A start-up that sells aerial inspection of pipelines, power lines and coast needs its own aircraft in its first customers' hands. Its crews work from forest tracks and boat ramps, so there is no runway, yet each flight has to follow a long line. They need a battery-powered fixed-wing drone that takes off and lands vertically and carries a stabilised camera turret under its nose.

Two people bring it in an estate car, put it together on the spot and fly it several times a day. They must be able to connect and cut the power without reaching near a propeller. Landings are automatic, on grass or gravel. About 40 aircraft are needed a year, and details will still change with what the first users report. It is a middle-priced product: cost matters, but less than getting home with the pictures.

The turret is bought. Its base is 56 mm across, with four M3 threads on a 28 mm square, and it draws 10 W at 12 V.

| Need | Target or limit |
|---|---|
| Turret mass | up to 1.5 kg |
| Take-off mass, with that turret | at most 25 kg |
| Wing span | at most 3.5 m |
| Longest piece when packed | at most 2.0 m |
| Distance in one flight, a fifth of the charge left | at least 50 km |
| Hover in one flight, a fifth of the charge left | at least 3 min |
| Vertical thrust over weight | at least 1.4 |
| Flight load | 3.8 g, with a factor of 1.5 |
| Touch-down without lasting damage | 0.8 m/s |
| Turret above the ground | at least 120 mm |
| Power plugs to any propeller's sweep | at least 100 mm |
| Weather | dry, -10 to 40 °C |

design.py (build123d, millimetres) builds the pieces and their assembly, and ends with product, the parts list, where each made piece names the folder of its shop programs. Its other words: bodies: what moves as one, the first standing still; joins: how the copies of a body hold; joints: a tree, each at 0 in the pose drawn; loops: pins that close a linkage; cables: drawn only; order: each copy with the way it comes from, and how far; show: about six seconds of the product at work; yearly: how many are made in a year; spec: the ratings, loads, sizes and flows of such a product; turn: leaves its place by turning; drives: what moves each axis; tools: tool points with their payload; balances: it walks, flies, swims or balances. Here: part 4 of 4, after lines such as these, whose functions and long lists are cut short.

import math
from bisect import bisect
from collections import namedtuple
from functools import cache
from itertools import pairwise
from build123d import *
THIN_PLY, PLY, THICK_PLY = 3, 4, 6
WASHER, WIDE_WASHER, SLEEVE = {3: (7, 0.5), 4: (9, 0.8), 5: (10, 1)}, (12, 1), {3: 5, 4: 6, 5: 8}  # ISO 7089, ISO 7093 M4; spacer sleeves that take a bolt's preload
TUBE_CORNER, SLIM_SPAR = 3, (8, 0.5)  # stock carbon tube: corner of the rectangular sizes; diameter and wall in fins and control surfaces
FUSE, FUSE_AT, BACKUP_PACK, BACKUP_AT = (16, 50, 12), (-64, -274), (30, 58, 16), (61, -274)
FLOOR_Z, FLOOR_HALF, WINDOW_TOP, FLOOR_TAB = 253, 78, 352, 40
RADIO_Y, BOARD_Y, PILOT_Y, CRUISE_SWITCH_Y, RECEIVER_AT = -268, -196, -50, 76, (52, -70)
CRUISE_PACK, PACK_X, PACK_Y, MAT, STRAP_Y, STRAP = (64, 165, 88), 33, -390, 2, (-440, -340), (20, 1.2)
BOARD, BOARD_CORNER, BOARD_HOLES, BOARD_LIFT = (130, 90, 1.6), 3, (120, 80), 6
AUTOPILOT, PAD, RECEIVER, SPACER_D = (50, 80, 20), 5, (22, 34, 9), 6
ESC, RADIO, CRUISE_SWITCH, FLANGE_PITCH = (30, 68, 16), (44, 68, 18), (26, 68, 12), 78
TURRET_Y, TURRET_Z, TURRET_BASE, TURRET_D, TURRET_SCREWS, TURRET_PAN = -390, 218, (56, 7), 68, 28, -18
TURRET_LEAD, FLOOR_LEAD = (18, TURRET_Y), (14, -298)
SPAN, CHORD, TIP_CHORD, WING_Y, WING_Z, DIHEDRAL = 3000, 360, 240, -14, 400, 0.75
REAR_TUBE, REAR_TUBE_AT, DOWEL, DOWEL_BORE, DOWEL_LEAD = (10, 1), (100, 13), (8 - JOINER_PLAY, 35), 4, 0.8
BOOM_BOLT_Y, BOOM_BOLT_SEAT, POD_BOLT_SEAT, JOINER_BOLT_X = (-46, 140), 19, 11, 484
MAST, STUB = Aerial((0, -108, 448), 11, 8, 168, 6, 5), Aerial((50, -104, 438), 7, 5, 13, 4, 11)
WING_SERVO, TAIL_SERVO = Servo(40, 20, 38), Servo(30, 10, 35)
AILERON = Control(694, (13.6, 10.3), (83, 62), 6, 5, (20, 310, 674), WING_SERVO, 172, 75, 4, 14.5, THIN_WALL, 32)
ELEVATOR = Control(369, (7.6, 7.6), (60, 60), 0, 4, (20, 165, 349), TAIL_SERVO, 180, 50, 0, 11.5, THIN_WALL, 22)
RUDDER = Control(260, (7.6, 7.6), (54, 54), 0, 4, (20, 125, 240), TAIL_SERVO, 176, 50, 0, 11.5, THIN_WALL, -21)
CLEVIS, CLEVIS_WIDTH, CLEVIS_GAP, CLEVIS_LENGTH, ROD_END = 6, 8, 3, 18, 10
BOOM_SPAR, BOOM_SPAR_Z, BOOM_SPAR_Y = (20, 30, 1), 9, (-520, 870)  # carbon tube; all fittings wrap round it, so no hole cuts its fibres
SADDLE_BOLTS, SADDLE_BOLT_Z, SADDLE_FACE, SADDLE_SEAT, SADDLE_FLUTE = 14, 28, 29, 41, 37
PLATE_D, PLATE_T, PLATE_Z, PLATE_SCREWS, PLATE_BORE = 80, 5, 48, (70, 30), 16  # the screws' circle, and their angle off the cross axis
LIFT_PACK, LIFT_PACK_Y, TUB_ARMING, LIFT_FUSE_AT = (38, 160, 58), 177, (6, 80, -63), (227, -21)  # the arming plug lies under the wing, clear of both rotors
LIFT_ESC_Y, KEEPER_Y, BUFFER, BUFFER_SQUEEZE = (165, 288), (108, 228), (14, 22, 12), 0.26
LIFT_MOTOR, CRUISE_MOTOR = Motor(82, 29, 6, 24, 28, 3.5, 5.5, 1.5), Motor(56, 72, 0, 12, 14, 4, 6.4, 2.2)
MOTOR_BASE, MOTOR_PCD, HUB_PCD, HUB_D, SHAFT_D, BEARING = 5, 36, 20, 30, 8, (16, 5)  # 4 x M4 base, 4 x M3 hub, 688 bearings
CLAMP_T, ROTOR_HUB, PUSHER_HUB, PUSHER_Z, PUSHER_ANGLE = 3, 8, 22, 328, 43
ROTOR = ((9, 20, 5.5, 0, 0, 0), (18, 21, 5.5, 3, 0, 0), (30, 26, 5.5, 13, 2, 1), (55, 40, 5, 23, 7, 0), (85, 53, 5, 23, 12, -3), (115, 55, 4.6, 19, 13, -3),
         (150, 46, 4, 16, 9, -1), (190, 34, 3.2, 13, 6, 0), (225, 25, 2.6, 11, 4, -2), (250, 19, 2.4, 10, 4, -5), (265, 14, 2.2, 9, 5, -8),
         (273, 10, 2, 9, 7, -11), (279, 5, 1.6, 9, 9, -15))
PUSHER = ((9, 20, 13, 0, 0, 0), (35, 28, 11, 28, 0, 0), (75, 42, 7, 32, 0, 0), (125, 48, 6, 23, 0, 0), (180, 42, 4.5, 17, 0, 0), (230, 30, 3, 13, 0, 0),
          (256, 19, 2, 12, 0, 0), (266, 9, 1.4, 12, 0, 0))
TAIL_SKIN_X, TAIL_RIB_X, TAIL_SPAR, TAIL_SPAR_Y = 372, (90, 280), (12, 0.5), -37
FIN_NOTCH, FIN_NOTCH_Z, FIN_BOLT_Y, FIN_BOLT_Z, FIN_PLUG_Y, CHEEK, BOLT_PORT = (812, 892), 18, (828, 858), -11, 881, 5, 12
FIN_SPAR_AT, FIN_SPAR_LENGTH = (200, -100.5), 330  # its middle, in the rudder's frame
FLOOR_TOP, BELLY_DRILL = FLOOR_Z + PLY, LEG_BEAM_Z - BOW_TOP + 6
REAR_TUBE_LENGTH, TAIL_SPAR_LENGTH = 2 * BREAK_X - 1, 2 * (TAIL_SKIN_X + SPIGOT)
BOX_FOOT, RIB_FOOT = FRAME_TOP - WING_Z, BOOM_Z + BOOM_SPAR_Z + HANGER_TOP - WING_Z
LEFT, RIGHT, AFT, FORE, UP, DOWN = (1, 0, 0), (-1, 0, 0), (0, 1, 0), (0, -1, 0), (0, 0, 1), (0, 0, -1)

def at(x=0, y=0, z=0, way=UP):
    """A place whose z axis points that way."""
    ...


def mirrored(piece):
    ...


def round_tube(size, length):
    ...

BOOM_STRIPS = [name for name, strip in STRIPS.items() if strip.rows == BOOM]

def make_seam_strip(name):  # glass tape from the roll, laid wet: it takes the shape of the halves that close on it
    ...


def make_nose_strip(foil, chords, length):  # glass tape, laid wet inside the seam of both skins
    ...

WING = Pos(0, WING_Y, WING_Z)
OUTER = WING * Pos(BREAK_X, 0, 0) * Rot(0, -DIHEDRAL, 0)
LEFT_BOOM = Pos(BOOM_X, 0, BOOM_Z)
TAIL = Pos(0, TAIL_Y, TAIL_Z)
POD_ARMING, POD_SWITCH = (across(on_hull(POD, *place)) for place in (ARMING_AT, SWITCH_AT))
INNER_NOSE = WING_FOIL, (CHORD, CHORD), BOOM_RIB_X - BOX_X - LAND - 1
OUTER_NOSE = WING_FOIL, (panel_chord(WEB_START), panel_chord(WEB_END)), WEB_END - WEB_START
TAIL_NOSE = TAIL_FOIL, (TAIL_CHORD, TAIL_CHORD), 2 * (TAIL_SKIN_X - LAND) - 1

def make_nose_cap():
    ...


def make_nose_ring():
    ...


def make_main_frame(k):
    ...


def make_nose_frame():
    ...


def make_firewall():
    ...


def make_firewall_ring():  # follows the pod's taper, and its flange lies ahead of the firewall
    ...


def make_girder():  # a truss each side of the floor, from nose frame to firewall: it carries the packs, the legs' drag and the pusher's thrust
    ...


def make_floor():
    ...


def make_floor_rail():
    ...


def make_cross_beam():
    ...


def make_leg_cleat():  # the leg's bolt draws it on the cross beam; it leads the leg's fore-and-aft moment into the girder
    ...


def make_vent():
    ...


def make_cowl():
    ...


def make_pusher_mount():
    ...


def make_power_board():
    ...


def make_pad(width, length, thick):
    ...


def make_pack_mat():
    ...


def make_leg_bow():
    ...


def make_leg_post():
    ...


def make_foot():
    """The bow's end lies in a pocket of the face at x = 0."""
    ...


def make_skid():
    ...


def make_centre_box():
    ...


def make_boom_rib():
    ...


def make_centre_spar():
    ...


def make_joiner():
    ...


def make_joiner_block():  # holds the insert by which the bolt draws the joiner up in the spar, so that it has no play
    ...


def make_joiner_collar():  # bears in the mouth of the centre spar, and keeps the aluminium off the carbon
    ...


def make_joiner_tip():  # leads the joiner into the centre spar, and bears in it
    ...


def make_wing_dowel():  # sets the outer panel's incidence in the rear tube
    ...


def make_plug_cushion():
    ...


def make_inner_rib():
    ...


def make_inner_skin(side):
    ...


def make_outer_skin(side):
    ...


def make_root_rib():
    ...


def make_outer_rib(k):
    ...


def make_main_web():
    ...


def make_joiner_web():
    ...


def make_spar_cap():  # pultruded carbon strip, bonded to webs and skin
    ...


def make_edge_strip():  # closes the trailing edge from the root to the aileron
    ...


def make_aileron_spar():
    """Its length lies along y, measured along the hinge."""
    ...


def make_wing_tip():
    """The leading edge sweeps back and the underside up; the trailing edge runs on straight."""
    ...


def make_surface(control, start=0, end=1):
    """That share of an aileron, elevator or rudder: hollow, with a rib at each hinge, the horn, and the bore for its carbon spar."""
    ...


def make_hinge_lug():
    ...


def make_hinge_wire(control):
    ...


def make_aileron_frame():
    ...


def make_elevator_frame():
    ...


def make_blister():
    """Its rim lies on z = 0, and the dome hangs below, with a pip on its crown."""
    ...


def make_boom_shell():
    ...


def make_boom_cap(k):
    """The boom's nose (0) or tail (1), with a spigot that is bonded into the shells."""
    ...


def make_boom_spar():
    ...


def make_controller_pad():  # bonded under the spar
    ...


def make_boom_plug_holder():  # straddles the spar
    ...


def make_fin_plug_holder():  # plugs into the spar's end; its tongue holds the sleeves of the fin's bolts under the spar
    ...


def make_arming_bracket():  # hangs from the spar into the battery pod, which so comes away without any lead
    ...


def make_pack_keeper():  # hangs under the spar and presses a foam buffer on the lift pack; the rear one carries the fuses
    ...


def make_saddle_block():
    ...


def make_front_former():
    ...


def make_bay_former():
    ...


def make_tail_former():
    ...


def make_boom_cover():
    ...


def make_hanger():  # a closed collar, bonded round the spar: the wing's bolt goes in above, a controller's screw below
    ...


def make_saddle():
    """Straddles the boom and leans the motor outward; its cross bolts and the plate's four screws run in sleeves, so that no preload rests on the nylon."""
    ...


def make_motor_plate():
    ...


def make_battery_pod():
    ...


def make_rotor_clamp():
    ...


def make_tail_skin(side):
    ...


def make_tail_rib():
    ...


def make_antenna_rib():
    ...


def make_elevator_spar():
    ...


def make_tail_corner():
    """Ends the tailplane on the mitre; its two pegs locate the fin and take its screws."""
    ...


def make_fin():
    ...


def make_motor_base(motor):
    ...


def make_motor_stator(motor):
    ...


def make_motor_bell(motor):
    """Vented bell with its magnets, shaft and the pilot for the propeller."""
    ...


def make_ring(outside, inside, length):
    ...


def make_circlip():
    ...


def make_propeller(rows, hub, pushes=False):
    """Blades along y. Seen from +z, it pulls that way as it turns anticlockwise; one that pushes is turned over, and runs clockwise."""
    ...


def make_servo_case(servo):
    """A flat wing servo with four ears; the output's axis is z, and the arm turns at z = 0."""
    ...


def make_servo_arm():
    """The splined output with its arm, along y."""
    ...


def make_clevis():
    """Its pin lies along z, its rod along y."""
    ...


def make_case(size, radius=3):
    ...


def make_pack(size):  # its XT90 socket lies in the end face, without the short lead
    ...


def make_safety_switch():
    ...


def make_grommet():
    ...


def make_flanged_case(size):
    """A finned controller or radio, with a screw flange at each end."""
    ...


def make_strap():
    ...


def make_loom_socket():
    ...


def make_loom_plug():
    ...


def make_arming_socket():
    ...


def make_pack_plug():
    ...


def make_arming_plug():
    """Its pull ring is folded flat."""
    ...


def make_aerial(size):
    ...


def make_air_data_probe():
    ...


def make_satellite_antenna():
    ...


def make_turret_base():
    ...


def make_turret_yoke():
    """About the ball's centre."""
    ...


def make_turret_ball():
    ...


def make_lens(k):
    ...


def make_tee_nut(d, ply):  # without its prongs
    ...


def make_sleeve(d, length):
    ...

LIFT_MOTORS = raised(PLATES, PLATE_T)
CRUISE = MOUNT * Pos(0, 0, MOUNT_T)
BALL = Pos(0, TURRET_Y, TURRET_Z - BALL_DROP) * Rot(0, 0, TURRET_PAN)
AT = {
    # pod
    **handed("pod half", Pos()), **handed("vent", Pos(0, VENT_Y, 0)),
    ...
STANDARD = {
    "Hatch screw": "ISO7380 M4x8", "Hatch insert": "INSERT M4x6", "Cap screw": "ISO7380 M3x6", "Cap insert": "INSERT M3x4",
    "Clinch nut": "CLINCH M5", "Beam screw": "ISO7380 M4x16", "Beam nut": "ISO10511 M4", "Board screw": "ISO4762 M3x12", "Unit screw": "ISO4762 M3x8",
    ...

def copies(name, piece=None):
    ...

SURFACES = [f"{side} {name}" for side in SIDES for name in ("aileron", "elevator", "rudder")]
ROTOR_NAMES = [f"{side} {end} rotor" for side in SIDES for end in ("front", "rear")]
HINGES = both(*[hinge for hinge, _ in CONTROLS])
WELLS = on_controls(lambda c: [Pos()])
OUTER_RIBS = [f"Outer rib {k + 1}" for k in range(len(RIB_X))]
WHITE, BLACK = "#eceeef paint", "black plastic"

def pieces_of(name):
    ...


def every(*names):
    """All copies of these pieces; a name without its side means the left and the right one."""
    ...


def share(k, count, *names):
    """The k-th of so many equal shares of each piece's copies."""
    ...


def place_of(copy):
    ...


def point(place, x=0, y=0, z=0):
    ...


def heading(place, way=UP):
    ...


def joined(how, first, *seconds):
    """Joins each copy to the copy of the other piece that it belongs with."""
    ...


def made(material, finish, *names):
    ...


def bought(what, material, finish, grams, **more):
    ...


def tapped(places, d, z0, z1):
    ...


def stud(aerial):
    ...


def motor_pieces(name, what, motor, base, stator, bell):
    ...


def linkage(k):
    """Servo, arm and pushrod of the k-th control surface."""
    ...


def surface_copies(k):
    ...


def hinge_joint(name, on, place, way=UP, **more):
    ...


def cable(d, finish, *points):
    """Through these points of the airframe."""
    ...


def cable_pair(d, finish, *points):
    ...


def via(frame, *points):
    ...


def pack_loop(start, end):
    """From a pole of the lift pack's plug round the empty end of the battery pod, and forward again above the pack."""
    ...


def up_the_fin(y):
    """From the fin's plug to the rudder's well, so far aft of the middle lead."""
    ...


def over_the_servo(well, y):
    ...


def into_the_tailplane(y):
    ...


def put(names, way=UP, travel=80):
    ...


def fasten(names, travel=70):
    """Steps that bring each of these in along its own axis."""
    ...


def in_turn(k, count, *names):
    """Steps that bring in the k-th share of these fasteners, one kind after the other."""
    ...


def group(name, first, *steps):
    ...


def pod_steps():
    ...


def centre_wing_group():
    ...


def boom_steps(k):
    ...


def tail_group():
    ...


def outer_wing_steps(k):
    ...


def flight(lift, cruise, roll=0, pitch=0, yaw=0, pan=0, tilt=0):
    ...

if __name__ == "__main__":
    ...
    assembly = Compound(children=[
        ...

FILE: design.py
        *copies("Pod keel strip", make_seam_strip("Pod keel strip")),  # Pod keel strip
        *copies("Nose cap", make_nose_cap()),  # Nose cap
        *copies("Nose ring", make_nose_ring()),  # Nose ring
        *copies("Cowl", make_cowl()),  # Cowl
        *copies("Left vent", make_vent()),  # Left vent
        *copies("Right vent", mirrored(make_vent())),  # Right vent
        *copies("Nose frame", make_nose_frame()),  # Nose frame
        *copies("Front frame", make_main_frame(0)),  # Front frame
        *copies("Rear frame", make_main_frame(1)),  # Rear frame
        *copies("Firewall", make_firewall()),  # Firewall
        *copies("Firewall ring", make_firewall_ring()),  # Firewall ring
        *copies("Girder", make_girder()),  # Girder
        *copies("Floor", make_floor()),  # Floor
        *copies("Floor rail", make_floor_rail()),  # Floor rail
        *copies("Cross beam", make_cross_beam()),  # Cross beam
        *copies("Pusher mount", make_pusher_mount()),  # Pusher mount
        *copies("Power board", make_power_board()),  # Power board
        *copies("Autopilot pad", make_pad(*AUTOPILOT[:2], PAD)),  # Autopilot pad
        *copies("Pack mat", make_pack_mat()),  # Pack mat
        *copies("Leg bow", make_leg_bow()),  # Leg bow
        *copies("Leg post", make_leg_post()),  # Leg post
        *copies("Leg cleat", make_leg_cleat()),  # Leg cleat
        *copies("Foot", make_foot()),  # Foot
        *copies("Skid", make_skid()),  # Skid
        *copies("Centre box", make_centre_box()),  # Centre box
        *copies("Centre spar", make_centre_spar()),  # Centre spar
        *copies("Rear tube", round_tube(REAR_TUBE, REAR_TUBE_LENGTH)),  # Rear tube
        *copies("Inner rib", make_inner_rib()),  # Inner rib
        *copies("Inner nose strip", make_nose_strip(*INNER_NOSE)),  # Inner nose strip
        *copies("Left boom rib", make_boom_rib()),  # Left boom rib
        *copies("Right boom rib", mirrored(make_boom_rib())),  # Right boom rib
        *copies("Left inner top skin", make_inner_skin(1)),  # Left inner top skin
        *copies("Right inner top skin", mirrored(make_inner_skin(1))),  # Right inner top skin
        *copies("Left inner bottom skin", make_inner_skin(-1)),  # Left inner bottom skin
        *copies("Right inner bottom skin", mirrored(make_inner_skin(-1))),  # Right inner bottom skin
        *copies("Joiner", make_joiner()),  # Joiner
        *copies("Joiner block", make_joiner_block()),  # Joiner block
        *copies("Joiner tip", make_joiner_tip()),  # Joiner tip
        *copies("Joiner collar", make_joiner_collar()),  # Joiner collar
        *copies("Wing dowel", make_wing_dowel()),  # Wing dowel
        *copies("Plug cushion", make_plug_cushion()),  # Plug cushion
        *copies("Root rib", make_root_rib()),  # Root rib
        *copies("Outer rib 1", make_outer_rib(0)),  # Outer rib 1
        *copies("Outer rib 2", make_outer_rib(1)),  # Outer rib 2
        *copies("Outer rib 3", make_outer_rib(2)),  # Outer rib 3
        *copies("Outer rib 4", make_outer_rib(3)),  # Outer rib 4
        *copies("Outer rib 5", make_outer_rib(4)),  # Outer rib 5
        *copies("Outer rib 6", make_outer_rib(5)),  # Outer rib 6
        *copies("Outer rib 7", make_outer_rib(6)),  # Outer rib 7
        *copies("Main web", make_main_web()),  # Main web
        *copies("Joiner web", make_joiner_web()),  # Joiner web
        *copies("Spar cap", make_spar_cap()),  # Spar cap
        *copies("Left nose strip", make_nose_strip(*OUTER_NOSE)),  # Left nose strip
        *copies("Right nose strip", mirrored(make_nose_strip(*OUTER_NOSE))),  # Right nose strip
        *copies("Left edge strip", make_edge_strip()),  # Left edge strip
        *copies("Right edge strip", mirrored(make_edge_strip())),  # Right edge strip
        *copies("Aileron spar", make_aileron_spar()),  # Aileron spar
        *copies("Left outer top skin", make_outer_skin(1)),  # Left outer top skin
        *copies("Right outer top skin", mirrored(make_outer_skin(1))),  # Right outer top skin
        *copies("Left outer bottom skin", make_outer_skin(-1)),  # Left outer bottom skin
        *copies("Right outer bottom skin", mirrored(make_outer_skin(-1))),  # Right outer bottom skin
        *copies("Left wing tip", make_wing_tip()),  # Left wing tip
        *copies("Right wing tip", mirrored(make_wing_tip())),  # Right wing tip
        *copies("Left inner aileron", make_surface(AILERON, 0, 0.5)),  # Left inner aileron
        *copies("Right inner aileron", mirrored(make_surface(AILERON, 0, 0.5))),  # Right inner aileron
        *copies("Left outer aileron", make_surface(AILERON, 0.5, 1)),  # Left outer aileron
        *copies("Right outer aileron", mirrored(make_surface(AILERON, 0.5, 1))),  # Right outer aileron
        *copies("Left elevator", make_surface(ELEVATOR)),  # Left elevator
        *copies("Right elevator", mirrored(make_surface(ELEVATOR))),  # Right elevator
        *copies("Left rudder", make_surface(RUDDER)),  # Left rudder
        *copies("Right rudder", mirrored(make_surface(RUDDER))),  # Right rudder
        *copies("Aileron wire", make_hinge_wire(AILERON)),  # Aileron wire
        *copies("Elevator wire", make_hinge_wire(ELEVATOR)),  # Elevator wire
        *copies("Rudder wire", make_hinge_wire(RUDDER)),  # Rudder wire
        *copies("Aileron tube", round_tube(SLIM_SPAR, AILERON.length)),  # Aileron tube
        *copies("Elevator tube", round_tube(SLIM_SPAR, ELEVATOR.length)),  # Elevator tube
        *copies("Rudder tube", round_tube(SLIM_SPAR, RUDDER.length)),  # Rudder tube
        *copies("Hinge lug", make_hinge_lug()),  # Hinge lug
        *copies("Left aileron frame", make_aileron_frame()),  # Left aileron frame
        *copies("Right aileron frame", mirrored(make_aileron_frame())),  # Right aileron frame
        *copies("Left elevator frame", make_elevator_frame()),  # Left elevator frame
        *copies("Right elevator frame", mirrored(make_elevator_frame())),  # Right elevator frame
        *copies("Left blister", make_blister()),  # Left blister
        *copies("Right blister", mirrored(make_blister())),  # Right blister
        *copies("Left boom shell", make_boom_shell()),  # Left boom shell
        *copies("Right boom shell", mirrored(make_boom_shell())),  # Right boom shell
        *copies("Front keel strip", make_seam_strip("Front keel strip")),  # Front keel strip
        *copies("Rear keel strip", make_seam_strip("Rear keel strip")),  # Rear keel strip
        *copies("Front crown strip", make_seam_strip("Front crown strip")),  # Front crown strip
        *copies("Middle crown strip", make_seam_strip("Middle crown strip")),  # Middle crown strip
        *copies("Rear crown strip", make_seam_strip("Rear crown strip")),  # Rear crown strip
        *copies("Boom nose", make_boom_cap(0)),  # Boom nose
        *copies("Boom tail", make_boom_cap(1)),  # Boom tail
        *copies("Boom cover", make_boom_cover()),  # Boom cover
        *copies("Boom spar", make_boom_spar()),  # Boom spar
        *copies("Saddle block", make_saddle_block()),  # Saddle block
        *copies("Front former", make_front_former()),  # Front former
        *copies("Bay former", make_bay_former()),  # Bay former
        *copies("Tail former", make_tail_former()),  # Tail former
        *copies("Hanger", make_hanger()),  # Hanger
        *copies("Controller pad", make_controller_pad()),  # Controller pad
        *copies("Saddle", make_saddle()),  # Saddle
        *copies("Motor plate", make_motor_plate()),  # Motor plate
        *copies("Rotor clamp", make_rotor_clamp()),  # Rotor clamp
        *copies("Left battery pod", make_battery_pod()),  # Left battery pod
        *copies("Right battery pod", mirrored(make_battery_pod())),  # Right battery pod
        *copies("Pack buffer", make_pad(*BUFFER)),  # Pack buffer
        *copies("Boom plug holder", make_boom_plug_holder()),  # Boom plug holder
        *copies("Fin plug holder", make_fin_plug_holder()),  # Fin plug holder
        *copies("Arming bracket", make_arming_bracket()),  # Arming bracket
        *copies("Pack keeper", make_pack_keeper()),  # Pack keeper
        *copies("Tail top skin", make_tail_skin(1)),  # Tail top skin
        *copies("Tail bottom skin", make_tail_skin(-1)),  # Tail bottom skin
        *copies("Tail spar", round_tube(TAIL_SPAR, TAIL_SPAR_LENGTH)),  # Tail spar
        *copies("Tail rib", make_tail_rib()),  # Tail rib
        *copies("Tail nose strip", make_nose_strip(*TAIL_NOSE)),  # Tail nose strip
        *copies("Antenna rib", make_antenna_rib()),  # Antenna rib
        *copies("Elevator spar", make_elevator_spar()),  # Elevator spar
        *copies("Left tail corner", make_tail_corner()),  # Left tail corner
        *copies("Right tail corner", mirrored(make_tail_corner())),  # Right tail corner
        *copies("Left fin", make_fin()),  # Left fin
        *copies("Right fin", mirrored(make_fin())),  # Right fin
        *copies("Fin spar", round_tube(SLIM_SPAR, FIN_SPAR_LENGTH)),  # Fin spar
        *copies("Lift motor base", make_motor_base(LIFT_MOTOR)),  # Lift motor base
        *copies("Lift motor stator", make_motor_stator(LIFT_MOTOR)),  # Lift motor stator
        *copies("Lift motor bell", make_motor_bell(LIFT_MOTOR)),  # Lift motor bell
        *copies("Lift motor bearing", make_ring(BEARING[0], SHAFT_D, BEARING[1])),  # Lift motor bearing
        *copies("Lift motor circlip", make_circlip()),  # Lift motor circlip
        *copies("Lift controller", make_flanged_case(ESC)),  # Lift controller
        *copies("Cruise motor base", make_motor_base(CRUISE_MOTOR)),  # Cruise motor base
        *copies("Cruise motor stator", make_motor_stator(CRUISE_MOTOR)),  # Cruise motor stator
        *copies("Cruise motor bell", make_motor_bell(CRUISE_MOTOR)),  # Cruise motor bell
        *copies("Cruise motor bearing", make_ring(BEARING[0], SHAFT_D, BEARING[1])),  # Cruise motor bearing
        *copies("Cruise motor circlip", make_circlip()),  # Cruise motor circlip
        *copies("Cruise controller", make_flanged_case(ESC)),  # Cruise controller
        *copies("Cruise switch", make_flanged_case(CRUISE_SWITCH)),  # Cruise switch
        *copies("Anticlockwise rotor", make_propeller(ROTOR, ROTOR_HUB)),  # Anticlockwise rotor
        *copies("Clockwise rotor", mirrored(make_propeller(ROTOR, ROTOR_HUB))),  # Clockwise rotor
        *copies("Pusher propeller", make_propeller(PUSHER, PUSHER_HUB, pushes=True)),  # Pusher propeller
        *copies("Wing servo", make_servo_case(WING_SERVO)),  # Wing servo
        *copies("Wing servo arm", make_servo_arm()),  # Wing servo arm
        *copies("Tail servo", make_servo_case(TAIL_SERVO)),  # Tail servo
        *copies("Tail servo arm", make_servo_arm()),  # Tail servo arm
        *copies("Clevis", make_clevis()),  # Clevis
        *copies("Radio", make_flanged_case(RADIO)),  # Radio
        *copies("Receiver", make_case(RECEIVER)),  # Receiver
        *copies("Autopilot", make_case(AUTOPILOT)),  # Autopilot
        *copies("Cruise pack", make_pack(CRUISE_PACK)),  # Cruise pack
        *copies("Lift pack", make_pack(LIFT_PACK)),  # Lift pack
        *copies("Backup pack", make_case(BACKUP_PACK)),  # Backup pack
        *copies("Pack strap", make_strap()),  # Pack strap
        *copies("Wing socket", make_loom_socket()),  # Wing socket
        *copies("Wing plug", make_loom_plug()),  # Wing plug
        *copies("Boom socket", make_loom_socket()),  # Boom socket
        *copies("Boom plug", make_loom_plug()),  # Boom plug
        *copies("Fin socket", make_loom_socket()),  # Fin socket
        *copies("Fin plug", make_loom_plug()),  # Fin plug
        *copies("Arming socket", make_arming_socket()),  # Arming socket
        *copies("Arming plug", make_arming_plug()),  # Arming plug
        *copies("Air data probe", make_air_data_probe()),  # Air data probe
        *copies("Satellite antenna", make_satellite_antenna()),  # Satellite antenna
        *copies("Turret base", make_turret_base()),  # Turret base
        *copies("Turret yoke", make_turret_yoke()),  # Turret yoke
        *copies("Turret ball", make_turret_ball()),  # Turret ball
        *copies("Safety switch", make_safety_switch()),  # Safety switch
        *copies("Grommet", make_grommet()),  # Grommet
        *copies("Tee nut", make_tee_nut(3, PLY)),  # Tee nut
        *copies("Mount nut", make_tee_nut(4, THICK_PLY)),  # Mount nut
        *copies("Firewall nut", make_tee_nut(3, PLY)),  # Firewall nut
        *copies("Pack plug", make_pack_plug()),  # Pack plug
        *copies("Lift fuse", make_case(FUSE)),  # Lift fuse
        *copies("Cruise fuse", make_case(FUSE)),  # Cruise fuse
        *copies("Daylight lens", make_lens(0)),  # Daylight lens
        *copies("Thermal lens", make_lens(1)),  # Thermal lens
        *copies("Mast", make_aerial(MAST)),  # Mast
        *copies("Stub aerial", make_aerial(STUB)),  # Stub aerial
        *copies("Board spacer", make_ring(SPACER_D, 3.2, BOARD_LIFT)),  # Board spacer
        *copies("Turret spacer", make_ring(SPACER_D, 3.2, FLOOR_Z - TURRET_Z)),  # Turret spacer
        *copies("Spar sleeve", make_sleeve(4, BOOM_SPAR[0])),  # Spar sleeve
        *copies("Saddle sleeve", make_sleeve(3, 2 * SADDLE_FACE)),  # Saddle sleeve
        *copies("Plate sleeve", make_sleeve(4, PLATE_Z - SADDLE_SEAT)),  # Plate sleeve
        *copies("Wing sleeve", make_sleeve(5, POD_BOLT_SEAT - BOX_FOOT)),  # Wing sleeve
        *copies("Boom sleeve", make_sleeve(5, BOOM_BOLT_SEAT - RIB_FOOT)),  # Boom sleeve
        *copies("Beam washer", make_ring(WIDE_WASHER[0], 4.3, WIDE_WASHER[1])),  # Beam washer
        *copies("Hatch screw"),  # Hatch screw
        *copies("Hatch insert"),  # Hatch insert
        *copies("Cap screw"),  # Cap screw
        *copies("Cap insert"),  # Cap insert
        *copies("Clinch nut"),  # Clinch nut
        *copies("Beam screw"),  # Beam screw
        *copies("Beam nut"),  # Beam nut
        *copies("Board screw"),  # Board screw
        *copies("Unit screw"),  # Unit screw
        *copies("Turret screw"),  # Turret screw
        *copies("Mount screw"),  # Mount screw
        *copies("Cruise motor screw"),  # Cruise motor screw
        *copies("Cowl screw"),  # Cowl screw
        *copies("Pusher screw"),  # Pusher screw
        *copies("Leg bolt"),  # Leg bolt
        *copies("Foot screw"),  # Foot screw
        *copies("Skid screw"),  # Skid screw
        *copies("Wing bolt"),  # Wing bolt
        *copies("Joiner bolt"),  # Joiner bolt
        *copies("Joiner insert"),  # Joiner insert
        *copies("Mast nut"),  # Mast nut
        *copies("Stub nut"),  # Stub nut
        *copies("Blister screw"),  # Blister screw
        *copies("Servo screw"),  # Servo screw
        *copies("Clevis pin"),  # Clevis pin
        *copies("Wing pushrod"),  # Wing pushrod
        *copies("Tail pushrod"),  # Tail pushrod
        *copies("Cover insert"),  # Cover insert
        *copies("Cover screw"),  # Cover screw
        *copies("Boom bolt"),  # Boom bolt
        *copies("Saddle bolt"),  # Saddle bolt
        *copies("Saddle nut"),  # Saddle nut
        *copies("Plate screw"),  # Plate screw
        *copies("Lift motor screw"),  # Lift motor screw
        *copies("Rotor screw"),  # Rotor screw
        *copies("Controller screw"),  # Controller screw
        *copies("Controller insert"),  # Controller insert
        *copies("Pod insert"),  # Pod insert
        *copies("Pod screw"),  # Pod screw
        *copies("Corner insert"),  # Corner insert
        *copies("Corner screw"),  # Corner screw
        *copies("Fin bolt"),  # Fin bolt
        *copies("Fin nut"),  # Fin nut
        *copies("Fin washer"),  # Fin washer
        *copies("Plate washer"),  # Plate washer
        *copies("Saddle washer"),  # Saddle washer
        *copies("Leg nut"),  # Leg nut
        *copies("Cleat screw"),  # Cleat screw
        *copies("Cleat washer"),  # Cleat washer
        *copies("Cleat nut"),  # Cleat nut
        *copies("Firewall screw"),  # Firewall screw
        *copies("Socket screw"),  # Socket screw
        *copies("Wing washer"),  # Wing washer
        *copies("Boom washer"),  # Boom washer
    ])

WING_SERVO_NAME = "wing servo 40 x 20 x 38, metal gears 250:1, 7.4 V 2.6 A, 2.5 N m"
TAIL_SERVO_NAME = "thin wing servo 30 x 10 x 35, metal gears 250:1, 7.4 V 1.2 A, 1.1 N m"
TURRET_NAME = "two-axis camera gimbal with direct-drive motors and encoders, 12 V 10 W"
CONTROLLER_NAME = "brushless speed controller 12S 50 V 80 A with heat sink and propeller parking"
RED, DARK = "red rubber", "black rubber"
BOARD_TOP = Pos(0, BOARD_Y, FLOOR_TOP + BOARD_LIFT + BOARD[2])

product = {
    "name": "Twin-boom VTOL fixed-wing drone",
    "yearly": 40,
    "pieces": {
        **made("PC", WHITE, "Pod half", "Hatch", "Inner top skin", "Inner bottom skin", "Outer top skin", "Outer bottom skin", "Boom shell",
               "Tail top skin", "Tail bottom skin"),
        **made("PA12", "#d3d8d8 paint", "Nose cap"),
        **made("PA12", WHITE, "Cowl", "Vent", "Centre box", "Wing tip", "Inner aileron", "Outer aileron", "Elevator", "Rudder", "Blister",
               "Boom nose", "Boom tail", "Boom cover", "Saddle", "Battery pod", "Tail corner", "Fin"),
        **made("PA12", "white plastic", "Hatch frame", "Nose ring", "Boom rib", "Aileron frame", "Elevator frame", "Saddle block", "Front former",
               "Bay former", "Tail former", "Antenna rib", "Joiner block", "Pack keeper", "Hatch tongue", "Firewall ring", "Socket plate", "Joiner tip",
               "Edge strip", "Boom plug holder", "Fin plug holder", "Arming bracket", "Joiner collar", "Controller pad"),
        **made("plywood", "plywood", "Nose frame", "Front frame", "Rear frame", "Firewall", "Floor", "Floor rail", "Inner rib", "Root rib", "Main web",
               "Girder", "Joiner web", "Aileron spar", "Tail rib", "Elevator spar", *OUTER_RIBS),
        **made("aluminium 6061-T6", "aluminium", "Cross beam", "Joiner", "Hinge lug", "Pusher mount", "Leg cleat"), **made("rubber EPDM", DARK, "Plug cushion"),
        **made("aluminium 6061-T6", "black anodised", "Leg post", "Motor plate", "Rotor clamp"),
        **made("aluminium 6061-T6", "grey anodised", "Foot", "Hanger", "Wing dowel"), **made("aluminium 7075-T6", "black anodised", "Leg bow", "Skid"),
        **made("stainless steel 304", "stainless steel", "Aileron wire", "Elevator wire", "Rudder wire"),
        **made("foam", "dark grey foam", "Autopilot pad", "Pack mat", "Pack buffer"), **made("FR4", "green plastic", "Power board"),
        **{name: {"bought": size} for name, size in STANDARD.items()},
        # plain lengths of stock, with no hole or other feature
        **{name: bought(f"roll-wrapped carbon tube {size}", "carbon fibre", BLACK, grams) for name, size, grams in (
            ("Boom spar", "20 x 30 x 1, 1390 long", 198), ("Centre spar", "20 x 40 x 1, 950 long", 165), ("Rear tube", "10 x 1, 989 long", 43),
            ("Tail spar", "12 x 0.5, 760 long", 21), ("Fin spar", "8 x 0.5, 330 long", 6), ("Aileron tube", "8 x 0.5, 694 long", 13),
            ("Elevator tube", "8 x 0.5, 369 long", 7), ("Rudder tube", "8 x 0.5, 260 long", 5))},
        "Spar cap": bought("pultruded carbon strip 20 x 0.8, 925 long", "carbon fibre", BLACK, 23),
        **{piece: bought("woven glass-fibre tape from the roll, laid wet in epoxy", "glass fibre", "white plastic", grams) for name, grams in (
            ("Pod keel strip", 7), ("Front keel strip", 6), ("Rear keel strip", 6), ("Front crown strip", 3), ("Middle crown strip", 3), ("Rear crown strip", 3),
            ("Inner nose strip", 5), ("Nose strip", 12), ("Tail nose strip", 7)) for piece in pieces_of(name)},
        **motor_pieces("Lift motor", "brushless outrunner motor 7312, 170 KV, 50 V 25 A, 45 A peak, 80 N of thrust, with Hall sensor", LIFT_MOTOR, 55, 170, 115),
        **motor_pieces("Cruise motor", "brushless outrunner motor 4755, 120 KV, 50 V 20 A, 35 A peak", CRUISE_MOTOR, 45, 320, 175),
        "Lift controller": bought(CONTROLLER_NAME, "aluminium", "black anodised", 70),
        "Cruise controller": bought(CONTROLLER_NAME, "aluminium", "black anodised", 70),
        "Clockwise rotor": bought("carbon propeller 22 x 7.2 inch with drooped tips, clockwise", "carbon fibre", BLACK, 60),
        "Anticlockwise rotor": bought("carbon propeller 22 x 7.2 inch with drooped tips, anticlockwise", "carbon fibre", BLACK, 60),
        "Pusher propeller": bought("carbon pusher propeller 21 x 13 inch", "carbon fibre", BLACK, 105),
        "Wing servo": bought(WING_SERVO_NAME, "aluminium", "red anodised", 62), "Wing servo arm": bought(WING_SERVO_NAME, "aluminium", "aluminium", 3),
        "Tail servo": bought(TAIL_SERVO_NAME, "aluminium", "red anodised", 26), "Tail servo arm": bought(TAIL_SERVO_NAME, "aluminium", "aluminium", 3),
        "Clevis": bought("aluminium clevis M3 for an M2 screw pin", "aluminium", "aluminium", 1.3,
                         threads=tapped([at(way=AFT)], 3, CLEVIS_LENGTH, ROD_END - 1) + tapped([Pos()], 2, -CLEVIS_GAP / 2, -CLEVIS_WIDTH / 2)),
        "Cruise pack": bought("lithium polymer battery 6S 22.2 V 16 Ah with protection and thermistor, XT90 plug", "lithium polymer", "blue plastic", 1900),
        "Lift pack": bought("lithium polymer battery 12S 44.4 V 2.6 Ah 50C with protection and thermistor, XT90 plug, and a data plug for its CAN gauge and stop input",
                            "lithium polymer", "blue plastic", 740),
        "Backup pack": bought("lithium polymer battery 4S 14.8 V 0.45 Ah with protection and thermistor", "lithium polymer", "blue plastic", 55),
        "Cruise switch": bought("solid-state power switch 60 V 80 A with precharge and stop input", "aluminium", "black anodised", 35),
        "Hatch seal": bought("self-adhesive closed-cell foam tape 3 x 1.5", "foam", "dark grey foam", 1),
        "Pack plug": bought("XT90 plug 90 A", "PA6", "yellow plastic", 7),
        **{name: bought("bolt-down MIDI fuse 58 V 50 A between ring lugs, in an insulating boot", "PA6", BLACK, 14) for name in ("Lift fuse", "Cruise fuse")},
        "Safety switch": bought("latching push-button switch, panel hole 12, 5 V", "PA6", "grey plastic", 5),
        "Grommet": bought("push-in cable grommet, bore 6, for a hole of 11 in a wall of 5", "rubber EPDM", "black rubber", 0.8),
        "Pack strap": bought("hook-and-loop battery strap 20 x 600", "fabric", "black fabric", 10),
        "Autopilot": bought("autopilot with inertial sensors and barometer, 5 V 3 W", "aluminium", "orange anodised", 75),
        "Radio": bought("telemetry and video radio 12 V 8 W", "aluminium", "grey anodised", 85),
        "Receiver": bought("control receiver 2.4 GHz, 5 V 0.5 W", "ABS", BLACK, 12),
        "Mast": bought("whip antenna 900 MHz, stud M6", "TPE", BLACK, 22, threads=stud(MAST)),
        "Stub aerial": bought("stub antenna 2.4 GHz, stud M4", "ABS", BLACK, 3, threads=stud(STUB)),
        "Satellite antenna": bought("GNSS receiver with compass, dome 28, 5 V 0.3 W", "ASA", "white plastic", 14),
        "Air data probe": bought("flush air-data probe 18 with airspeed sensor, 5 V 0.1 W", "aluminium", "black anodised", 14),
        **{f"{name} {half}": bought(f"keyed 12-pin {name.lower()} loom {half}, pitch 2, 3 A a pin", "PA6", BLACK, 3)
           for name in ("Wing", "Boom", "Fin") for half in ("socket", "plug")},
        "Arming socket": bought("XT90 panel socket 90 A with screw flange", "PA6", BLACK, 10),
        "Arming plug": bought("XT90 anti-spark loop plug 90 A with pull ring", "PA6", "light grey plastic", 11),
        "Turret base": bought(TURRET_NAME, "aluminium", "grey paint", 60, threads=tapped(GridLocations(TURRET_SCREWS, TURRET_SCREWS, 2, 2), 3, 0, -TURRET_BASE[1])),
        "Turret yoke": bought(TURRET_NAME, "aluminium", "light grey paint", 110), "Turret ball": bought(TURRET_NAME, "aluminium", "light grey paint", 150),
        "Daylight lens": bought(TURRET_NAME, "glass", BLACK, 4), "Thermal lens": bought(TURRET_NAME, "glass", BLACK, 4),
        **{name: bought("tee nut M3 x 3.5", "steel", "zinc steel", 0.7, threads=tapped([Pos()], 3, 0.8, 0.5 - PLY)) for name in ("Tee nut", "Firewall nut")},
        "Beam washer": bought("wide washer 4.3 x 12 x 1, ISO 7093", "steel", "zinc steel", 0.8),
        "Spar sleeve": bought("aluminium spacer 4.2 x 6 x 20", "aluminium", "aluminium", 0.8),
        "Saddle sleeve": bought("aluminium spacer 3.2 x 5 x 58", "aluminium", "aluminium", 1.8),
        "Plate sleeve": bought("aluminium spacer 4.2 x 6 x 7", "aluminium", "aluminium", 0.3),
        "Wing sleeve": bought("aluminium spacer 5.2 x 8 x 33", "aluminium", "aluminium", 2.6),
        "Boom sleeve": bought("aluminium spacer 5.2 x 8 x 35", "aluminium", "aluminium", 2.7),
        "Mount nut": bought("tee nut M4 x 5.5", "steel", "zinc steel", 1.5, threads=tapped([Pos()], 4, 0.8, 0.5 - THICK_PLY)),
        "Board spacer": bought("nylon spacer sleeve 3.2 x 6 x 6", "PA6", "white plastic", 0.2),
        "Turret spacer": bought("aluminium spacer 3.2 x 6 x 35", "aluminium", "aluminium", 2),
    },
    "bodies": {
        "airframe": every("Floor"),
        **{name: [*share(k, 4, "Lift motor bell", "Lift motor circlip", "Rotor screw"), f"Rotor clamp-{k + 1}", rotor] for k, (name, rotor) in enumerate(
            zip(ROTOR_NAMES, ("Clockwise rotor-1", "Anticlockwise rotor-1", "Anticlockwise rotor-2", "Clockwise rotor-2")))},
        "pusher": [*every("Cruise motor bell", "Cruise motor circlip", "Pusher propeller", "Pusher screw"), "Rotor clamp-5"],
        **{name: surface_copies(k) for k, name in enumerate(SURFACES)},
        **{f"{name} servo": linkage(k)[1:2] for k, name in enumerate(SURFACES)},
        **{f"{name} rod": linkage(k)[2:] + share(k, 6, "Clevis", "Clevis pin") for k, name in enumerate(SURFACES)},
        "turret pan": every("Turret yoke"), "turret tilt": every("Turret ball", "Daylight lens", "Thermal lens"),
    },
    # Shells and skins are closed with epoxy on the wet tape behind their seams. The skins are bonded on at 50 C, so that they stay taut in the sun.
    # "rests": a lift pack lies between end stops, and its pod's two screws draw it up against the foam buffers
    "joins": [
        *joined("glue", "Pod half", "Nose frame", "Front frame", "Rear frame", "Firewall ring", "Nose ring", "Hatch frame", "Pod keel strip", "Vent"),
        *joined("glue", "Girder", "Floor", "Nose frame", "Front frame", "Rear frame", "Firewall", "Leg cleat"), *joined("glue", "Firewall", "Firewall ring"),
        *joined("glue", "Hatch frame", "Hatch seal"), *joined("glue", "Hatch tongue", "Hatch"), *joined("glue", "Socket plate", "Right pod half"),
        *joined("glue", "Left pod half", "Right pod half"),
        *joined("glue", "Floor", "Nose frame", "Front frame", "Rear frame", "Floor rail", "Autopilot pad", "Pack mat", "Receiver"),
        *joined("glue", "Floor", "Cruise fuse", "Backup pack"), *joined("glue", "Safety switch", "Right pod half"),
        *[[plug, pack, "press"] for plug, pack in zip(every("Pack plug"), every("Lift pack", "Cruise pack"))],
        *joined("glue", "Floor rail", "Nose frame"), *joined("glue", "Autopilot", "Autopilot pad"), *joined("glue", "Air data probe", "Nose cap"),
        *[[strap, pack, "tie"] for strap in every("Pack strap") for pack in every("Cruise pack", "Floor")],
        *joined("press", "Tee nut", "Floor"), *joined("press", "Hatch insert", "Hatch frame"),
        *[[nut, beam, "press"] for k, beam in enumerate(every("Cross beam")[1::2]) for nut in share(k, 2, "Clinch nut")],
        *joined("press", "Mount nut", "Firewall"), *joined("press", "Cap insert", "Nose ring"), *joined("press", "Arming plug", "Arming socket"),
        *joined("press", "Firewall nut", "Firewall"), *joined("press", "Leg nut", "Leg cleat"),
        *[join for part in ("Centre spar", "Rear tube", "Inner top skin", "Inner bottom skin") for join in joined("glue", part, "Centre box", "Inner rib", "Boom rib")],
        *joined("glue", "Centre box", "Wing sleeve", "Wing washer"), *joined("glue", "Boom rib", "Boom sleeve", "Boom washer"),
        *joined("glue", "Inner top skin", "Inner bottom skin"), *joined("glue", "Inner nose strip", "Inner top skin", "Inner bottom skin"),
        *joined("glue", "Tail nose strip", "Tail top skin", "Tail bottom skin"),
        *joined("glue", "Boom rib", "Wing socket", "Boom socket"), *joined("press", "Joiner insert", "Joiner block"), *joined("press", "Boom plug", "Boom socket"),
        *joined("glue", "Joiner", "Main web", "Joiner web", "Joiner block", "Joiner tip", "Joiner collar"), *joined("glue", "Root rib", "Wing dowel"),
        *joined("glue", "Joiner web", "Root rib", *OUTER_RIBS), *joined("glue", "Spar cap", "Main web", "Joiner web"),
        *[[cap, skin, "glue"] for k in range(2) for cap, skin in zip(share(k, 2, "Spar cap"), share(k, 2, "Outer top skin", "Outer bottom skin"))],
        *[[cushion, other, "glue"] for k in range(2) for names in (("Root rib", "Boom plug holder", "Fin plug holder"), ("Wing plug", "Boom plug", "Fin plug"))
          for cushion, other in zip(share(k, 2, "Plug cushion"), share(k, 2, *names))],
        *[join for part in ("Main web", "Outer top skin", "Outer bottom skin")
          for join in joined("glue", part, "Root rib", *OUTER_RIBS)],
        *[join for skin in ("Outer top skin", "Outer bottom skin") for join in joined("glue", skin, "Aileron spar", "Aileron frame", "Wing tip", "Nose strip", "Edge strip")],
        *[[lug, host, "glue"] for k, host in enumerate(("Aileron spar-1", "Elevator spar-1", "Left fin-1", "Aileron spar-2", "Elevator spar-1", "Right fin-1"))
          for lug in share(k, 6, "Hinge lug")],
        *joined("glue", "Inner aileron", "Outer aileron"), *joined("glue", "Aileron wire", "Inner aileron", "Outer aileron"),
        *joined("glue", "Elevator wire", "Elevator"), *joined("glue", "Rudder wire", "Rudder"), *joined("glue", "Fin spar", "Fin"),
        *joined("glue", "Aileron tube", "Inner aileron", "Outer aileron"), *joined("glue", "Elevator tube", "Elevator"), *joined("glue", "Rudder tube", "Rudder"),
        *joined("glue", "Clevis pin", "Clevis"), *[[linkage(k)[2], clevis, "glue"] for k in range(6) for clevis in share(k, 6, "Clevis")],
        *joined("glue", "Rotor screw", "Lift motor bell"), *joined("glue", "Pusher screw", "Cruise motor bell"), *joined("glue", "Plate screw", "Motor plate"),
        *joined("glue", "Lift motor screw", "Lift motor base"), *joined("glue", "Cruise motor screw", "Cruise motor base"),
        *[join for part in ("Boom spar", "Left boom shell", "Right boom shell")
          for join in joined("glue", part, "Saddle block", "Front former", "Bay former", "Tail former")],
        *[join for shell in ("Left boom shell", "Right boom shell") for join in joined("glue", shell, "Boom nose", "Boom tail", "Saddle", *BOOM_STRIPS)],
        *joined("glue", "Boom spar", "Hanger", "Pack keeper", "Controller pad", "Boom plug holder", "Fin plug holder", "Arming bracket"),
        *joined("glue", "Saddle", "Saddle sleeve", "Plate sleeve"), *joined("glue", "Saddle block", "Saddle sleeve"),
        *joined("glue", "Fin plug holder", "Spar sleeve"), *joined("press", "Controller insert", "Controller pad"),
        *[[fuse, keeper, "glue"] for k, keeper in enumerate(every("Pack keeper")[1::2]) for fuse in share(k, 2, "Lift fuse")],
        *joined("glue", "Pack buffer", "Pack keeper"), *joined("rests", "Lift pack", "Battery pod"),
        *[[grommet, wall, "press"] for k in range(2) for grommet, wall in zip(share(k, 2, "Grommet"), share(k, 2, "Front former", "Bay former", "Tail former"))],
        *joined("press", "Cover insert", "Front former"), *joined("press", "Pod insert", "Bay former"),
        *[join for skin in ("Tail top skin", "Tail bottom skin")
          for join in joined("glue", skin, "Tail rib", "Antenna rib", "Elevator spar", "Elevator frame", "Tail corner")],
        *joined("glue", "Tail spar", "Tail rib", "Antenna rib", "Tail corner"), *joined("glue", "Satellite antenna", "Antenna rib"),
        *joined("press", "Corner insert", "Tail corner"), *joined("glue", "Fin socket", "Fin"), *joined("press", "Fin plug", "Fin socket"),
    ],
    "joints": [
        *[hinge_joint(name, "airframe", place) for name, place in zip(ROTOR_NAMES, LIFT_MOTORS)], hinge_joint("pusher", "airframe", CRUISE),
        *[hinge_joint(name, "airframe", HINGES[k], LEFT, range=((-20, 20), (-15, 25), (-25, 25))[k % 3]) for k, name in enumerate(SURFACES)],
        *[hinge_joint(f"{name} servo", "airframe", place_of(linkage(k)[1])) for k, name in enumerate(SURFACES)],
        *[hinge_joint(f"{name} rod", f"{name} servo", AT["Clevis"][2 * k]) for k, name in enumerate(SURFACES)],
        hinge_joint("turret pan", "airframe", BALL, range=(-170 - TURRET_PAN, 170 - TURRET_PAN)), hinge_joint("turret tilt", "turret pan", BALL, LEFT, range=(-20, 90)),
    ],
    "loops": [{"between": [f"{name} rod", name], "at": point(AT["Clevis"][2 * k + 1]), "axis": heading(HINGES[k], LEFT)} for k, name in enumerate(SURFACES)],

    "drives": [
        *[{"joint": name, "by": share(k, 4, "Lift motor stator", "Lift motor bell"), "rated": 1.4, "peak": 2.3, "speed": 36000} for k, name in enumerate(ROTOR_NAMES)],
        # 0.08 N m an ampere; full throttle on fresh packs, standing still, is 5600 rpm, 2.55 N m, 33 A and 70 N
        {"joint": "pusher", "by": every("Cruise motor stator", "Cruise motor bell"), "rated": 1.5, "peak": 2.7, "speed": 36000},
        # arm and horn are equally long and parallel, so each surface has its servo's angle and torque
        *[{"joint": name, "by": linkage(k)[:2], "rated": 0.4 if k % 3 else 0.9, "peak": 1.1 if k % 3 else 2.5, "speed": 400} for k, name in enumerate(SURFACES)],
        {"joint": "turret pan", "by": every("Turret base", "Turret yoke"), "rated": 0.04, "peak": 0.1, "speed": 120},
        {"joint": "turret tilt", "by": every("Turret yoke", "Turret ball"), "rated": 0.04, "peak": 0.1, "speed": 120},
    ],
    "tools": [{"on": "Turret base-1", "at": [0, TURRET_Y, TURRET_Z], "payload_kg": 1.5}],  # the heaviest turret; the one drawn weighs 0.33
    "balances": True,  # it flies; without power it stands on its skids
    # Rails. Lift, one in each boom: 12S pack, 44.4 V, 30 A in hover and 90 A peak, through that boom's arming plug (10 AWG) and a 50 A fuse for each of two 80 A controllers
    #   (12 AWG); each feeds its motor by three PTFE-covered 14 AWG phases with the Hall sensor's lead, and brakes and parks it. All of this hangs on the spar: the battery
    #   pod comes away free, and the pack follows on leads with 100 to spare. Its data lead joins the boom plug: CAN (voltage, current, charge, temperature) and the stop line.
    # Cruise: two 6S packs in series, 44.4 V, 17 A in cruise and 35 A peak, through a 50 A fuse and the pod's arming plug (12 AWG) to the power board's J1, over its shunt
    #   to J2, the cruise switch, the controller and the pusher.
    # Avionics: from the cruise rail, or without it from the 4S backup pack (J9, 14.8 V, 15 minutes), each through a fuse and a diode. The board makes 7.4 V 5 A for each
    #   side's three servos (J3, J4, with that side's five signals, CAN, the stop line and 5 V behind a resettable fuse), 12 V 2 A for turret and radio (J7, J8), and
    #   5 V 1 A and the cruise rail's readings for the autopilot (J6), whose outputs come in at J5.
    # Data: receiver, air-data probe, radio and cruise controller plug into the autopilot, the turret's video and control lead into the radio.
    # Stop: the safety switch and the receiver's stop channel each ground the stop line (J10), which opens the cruise switch and the switches in both lift packs without
    #   the autopilot. So the three arming plugs are fitted and pulled with the drives dead, and the drives are made live by radio, from a distance.
    # The small plugs at servos, motors, controllers, packs and avionics aren't drawn
    "cables": [
        cable(4, RED, (27.5, -289.5, 303), (20, -274, 305), (0, -268, 308), (-20, -274, 305), (-27.5, -289.5, 303)),
        cable(4, DARK, (38.5, -289.5, 303), (38, -250, 314), (-10, -190, 310), *via(BOARD_TOP, (-38, 32, 22), (-38, 32, 0))),
        cable(4, RED, (-38.5, -289.5, 303), (-44, -274, 303), (-57, -271, 296), (-63, -279, 283), (-64, -291, 269)),
        cable(4, RED, (-64, -257, 269), (-63, -250, 296), (-57, -215, 318), (-54, -116, 322), (-50, 24, 314), *via(POD_ARMING, (-5.5, 0, -44), (-5.5, 0, -25))),
        cable(4, RED, *via(POD_ARMING, (5.5, 0, -25), (5.5, 0, -40)), (-58, 20, 308), (-62, -116, 312), *via(BOARD_TOP, (-40, 41, 24), (-38, 39, 0))),
        cable(7, RED, *via(BOARD_TOP, (38, 36, 0), (40, 42, 26)), (52, -116, 306), (46, -14, 294), (10, 20, 267), (6, 42, 264)),
        cable(7, RED, (6, 110, 264), (16, 136, 268), (50, 166, 268), (62, 194, 267), (53, 208, 264), (34, 212, 262)),
        cable(7, DARK, (-34, 210, 262), (-51, 211, 271), (-57, 212, 291), (-45, 211, 310), (-25, 205, 317)),
        cable(4, RED, (61, -262, 273), (58, -256, 292), (40, -246, 304), *via(BOARD_TOP, (21, -39, 22), (20, -38, 0))),  # two cores
        cable(2, DARK, *via(BOARD_TOP, (-38, -38, 0), (-39, -32, 20)), (-56, -170, 292), (-60, -116, 290), (-62, -56, 300), *via(POD_SWITCH, (0, 0, -38), (0, 0, -14))),
        cable(2, DARK, *via(BOARD_TOP, (-36, -38, 0), (-34, -32, 22)), (-24, -170, 298), (-32, -116, 284), (-34, -10, 268), (-12, 26, 264), (-8, 42, 264)),
        cable(2, DARK, *via(BOARD_TOP, (-34, -38, 0), (-30, -32, 28)), (14, -170, 296), (38, -116, 272), (46, -87, 262)),
        cable(5, DARK, *via(BOARD_TOP, (0, -38, 0), (0, -32, 24)), (4, -170, 304), (4, -116, 280), (4, -90, 272)),
        cable(3, DARK, *via(BOARD_TOP, (-22, -38, 0), (-21, -32, 24)), (-8, -170, 300), (-4, -116, 280), (-4, -90, 272)),
        cable(3, DARK, (8, -10, 272), (14, 16, 280), (26, 120, 280), (52, 170, 274), (55, 197, 271), (49, 206, 272), (34, 206, 271)),
        cable(3, DARK, (52, -53, 262), (50, -40, 264), (40, -32, 270), (25, -32, 272)),  # three cores
        cable(2, DARK, (52, -87, 262), (50, -100, 280), (48, -70, 350), (48, -84, 396), (50, -104, 410), (50, -104, 423)),
        cable(3, DARK, *via(BOARD_TOP, (44, -38, 0), (40, -40, 20)), (28, -254, 290), (24, -262, 275)),
        cable(3, DARK, (-24, -262, 275), (-22, -250, 320), (-4, -150, 418), (0, -118, 422), (0, -108, 437)),
        cable(3, DARK, (20, TURRET_Y, TURRET_Z), (21, -386, 236), (23, -366, 244), (17, -314, 240), (16, FLOOR_LEAD[1], 255), (19, -292, 284), (30, -256, 298),
              *via(BOARD_TOP, (32, -39, 18), (32, -38, 0))),
        cable(3, DARK, (16, TURRET_Y, TURRET_Z), (13, -389, 235), (5, -374, 244), (11, -314, 240), (12, FLOOR_LEAD[1], 255), (11, -298, 278), (2, -290, 287),
              (-6, -285, 275)),
        cable(3, DARK, (-12, -251, 275), (-13, -240, 296), (-18, -170, 294), (-18, -116, 280), (-18, -90, 272)),
        cable(3, DARK, (17, -546, 284), (14, -516, 302), (8, -492, 340), (4, -470, 351), (0, -400, 351), (-4, -304, 351),
              (-12, -150, 312), (-12, -112, 280), (-12, -90, 272)),
        *cable_pair(3, DARK, *via(BOARD_TOP, (59, -4, 0), (59, 0, 32)), (59, -116, 334), (44, 4, 358),
                    *via(WING, (44, 35, -16), (56, 36, 6), (80, 36, 14), (110, 36, 14), (322, 36, 14), (460, 39, 14), (483, 40, 14))),
        *cable_pair(4, DARK, *via(BOARD_TOP, (59, 4, 0), (61, 9, 28)), (63, -116, 328), (44, 12, 354),
                    *via(WING, (44, 43, -16), (56, 44, 6), (80, 44, 14), (110, 44, 14), (322, 44, 14), (400, 46, 14),
                         (430, 62, 22), (449, 70, 26), (459, 70, 20), (460, 70, 14))),
        *cable_pair(3, DARK, *via(WING, (507, 40, 14)), *via(OUTER, (125, 40, 13), (242, 40, 13), (359, 47, 11)), *via(WELLS[0], (-39, 0, 1), (-27, 0, 1))),
        *cable_pair(4, DARK, *via(LEFT_BOOM, (0, 56, 40), (6, 57, 32), (18, 66, 31), (23, 110, 14), (20, 200, 9), (20, 342, 9), (17, 400, -8), (10, 460, -22),
                                    (10, 600, -20), (10, 790, -18), (6, 822, -21), (1, 858, -22), (0, 877, -13), (0, FIN_PLUG_Y, 6))),
        *cable_pair(2.5, DARK, *up_the_fin(-2.7), *via(WELLS[2], (24, -7, 1), (11, -8, 1))),
        *cable_pair(2.5, DARK, *into_the_tailplane(0), *via(WELLS[1], (24, -6, 1), (11, -8, 1))),
        cable(2.5, DARK, *into_the_tailplane(2.7), *over_the_servo(WELLS[1], 2.7), *via(TAIL, (90, 6, 0), (20, 0, -3), (6, 0, -2), (3, 0, 4))),
        *cable_pair(5, RED, *via(LEFT_BOOM, *pack_loop(-5.5, -16), (-16, 110, -36), (-16, 93, -41), (-16, 82, -55))),
        *cable_pair(5, RED, *via(LEFT_BOOM, (-16, 77, -68), (-15, 66, -56), (-15, 70, -34), (-20, 96, -23), (-23, 170, -21), (-24.5, 197, -20), (-19, 210, -20))),
        *cable_pair(4, RED, *via(LEFT_BOOM, (-7, 208, -21), (7, 208, -21))),  # links the two fuses' inputs
        *cable_pair(4, RED, *via(LEFT_BOOM, (19, 246, -18), (24.5, 232, -16), (23, 200, -14), (15, 186, -14))),
        *cable_pair(4, RED, *via(LEFT_BOOM, (-19, 244, -20), (-23.5, 255, -19), (-20.5, 268, -18), (-15, 275, -18))),
        *cable_pair(4, DARK, *via(LEFT_BOOM, *pack_loop(7.5, 16), (16, 226, -36), (14, 204, -35), (12, 190, -27))),
        *cable_pair(4, DARK, *via(LEFT_BOOM, *pack_loop(3.5, 8)[:-1], (6, 284, -37), (8, 266, -34), (8, 257, -27))),
        *cable_pair(2, DARK, *via(LEFT_BOOM, (14, 257, -80), (15, 300, -90), (15, 328, -64), (19, 308, -36), (23, 250, -6), (23, 130, -2), (22, 80, 22),
                                    (18, 63, 35), (7, 60, 35), (2, 60, 40))),  # the pack's data lead, four cores
        *cable_pair(2, DARK, *via(LEFT_BOOM, (-2, 53, 40), (-6, 54, 33), (-18, 64, 30), (-24, 110, 10), (-25, 140, -8), (-15, 160, -15))),
        *cable_pair(2, DARK, *via(LEFT_BOOM, (-2, 59, 40), (-6, 59, 35), (-16, 70, 33), (-25, 114, 15), (-25, 226, 9), (-24, 262, -6), (-15, 282, -15))),
        *cable_pair(6, DARK, *via(LEFT_BOOM, (-10, 131, -17), (-11, 100, -17), (-10, 58, -18), (-10, -198, -18), (-12, -330, -16), (-17, -380, 0), (-15, -440, 22),
                                    (-12.5, -454, 26.5), (-7.5, -468, 30), (-5.5, -481, 36), (-10, -487, 47), (-14, -488, 55))),
        *cable_pair(6, DARK, *via(LEFT_BOOM, (-10, 322, -17), (-10, 342, -18), (-14, 370, -14), (-18, 400, 2), (-15, 440, 22),
                                    (-12.5, 454, 26.5), (-7.5, 468, 30), (-5.5, 481, 36), (-10, 487, 47), (-14, 488, 55))),
    ],
    "order": [
        *pod_steps(), centre_wing_group(), put(["@centre wing"]), *fasten(every("Wing bolt")), *boom_steps(0), *boom_steps(1),
        tail_group(), put(["@tail"]), *in_turn(0, 1, "Fin washer", "Fin bolt", "Fin nut"), *outer_wing_steps(0), *outer_wing_steps(1),
        put(every("Pack mat"), UP, 200), put(every("Cruise pack"), UP, 200), *fasten(every("Pack plug")[2:], 20),
        group("hatch", every("Hatch"), put(every("Hatch tongue"), DOWN)),
        {"put": ["@hatch"], "turn": {"at": [0, -491, 369], "axis": list(LEFT), "angle": 3}, "path": [[0, 7, 6], [0, 0, 150]]},  # tongue first
        *fasten(every("Hatch screw")),
        *fasten(every("Clockwise rotor", "Anticlockwise rotor", "Pusher propeller")), *fasten(every("Rotor clamp")),
        *fasten(every("Rotor screw", "Pusher screw", "Arming plug")),
    ],
    "show": [
        {"move": flight(3, 0, tilt=60), "seconds": 1.5, "steady": True},
        {"move": flight(6, 3, pitch=22, tilt=20), "seconds": 1.5, "steady": True},
        {"move": flight(6, 6, 20, 10, 22, 100, 45), "seconds": 1.2, "steady": True},
        {"move": flight(6, 9, -20, -12, -22, -80, 45), "seconds": 1.2, "steady": True},
        {"move": flight(6, 11), "seconds": 0.8, "steady": True},
    ],
    # about 18.8 at take-off with leads, glue and paint, and 20 with the heaviest turret. The lift rotors give 1.7 and 1.6 times those two weights.
    "spec": {"size": [SPAN, None, None], "grams": 16000, "volts": 44.4,
             "loads": [*[{"on": plate, "newtons": 80, "way": heading(place), "at": point(place)} for plate, place in zip(every("Motor plate"), LIFT_MOTORS)],
                       {"on": "Pusher mount-1", "newtons": 70, "way": list(FORE), "at": point(CRUISE)}]},  # full thrust
}
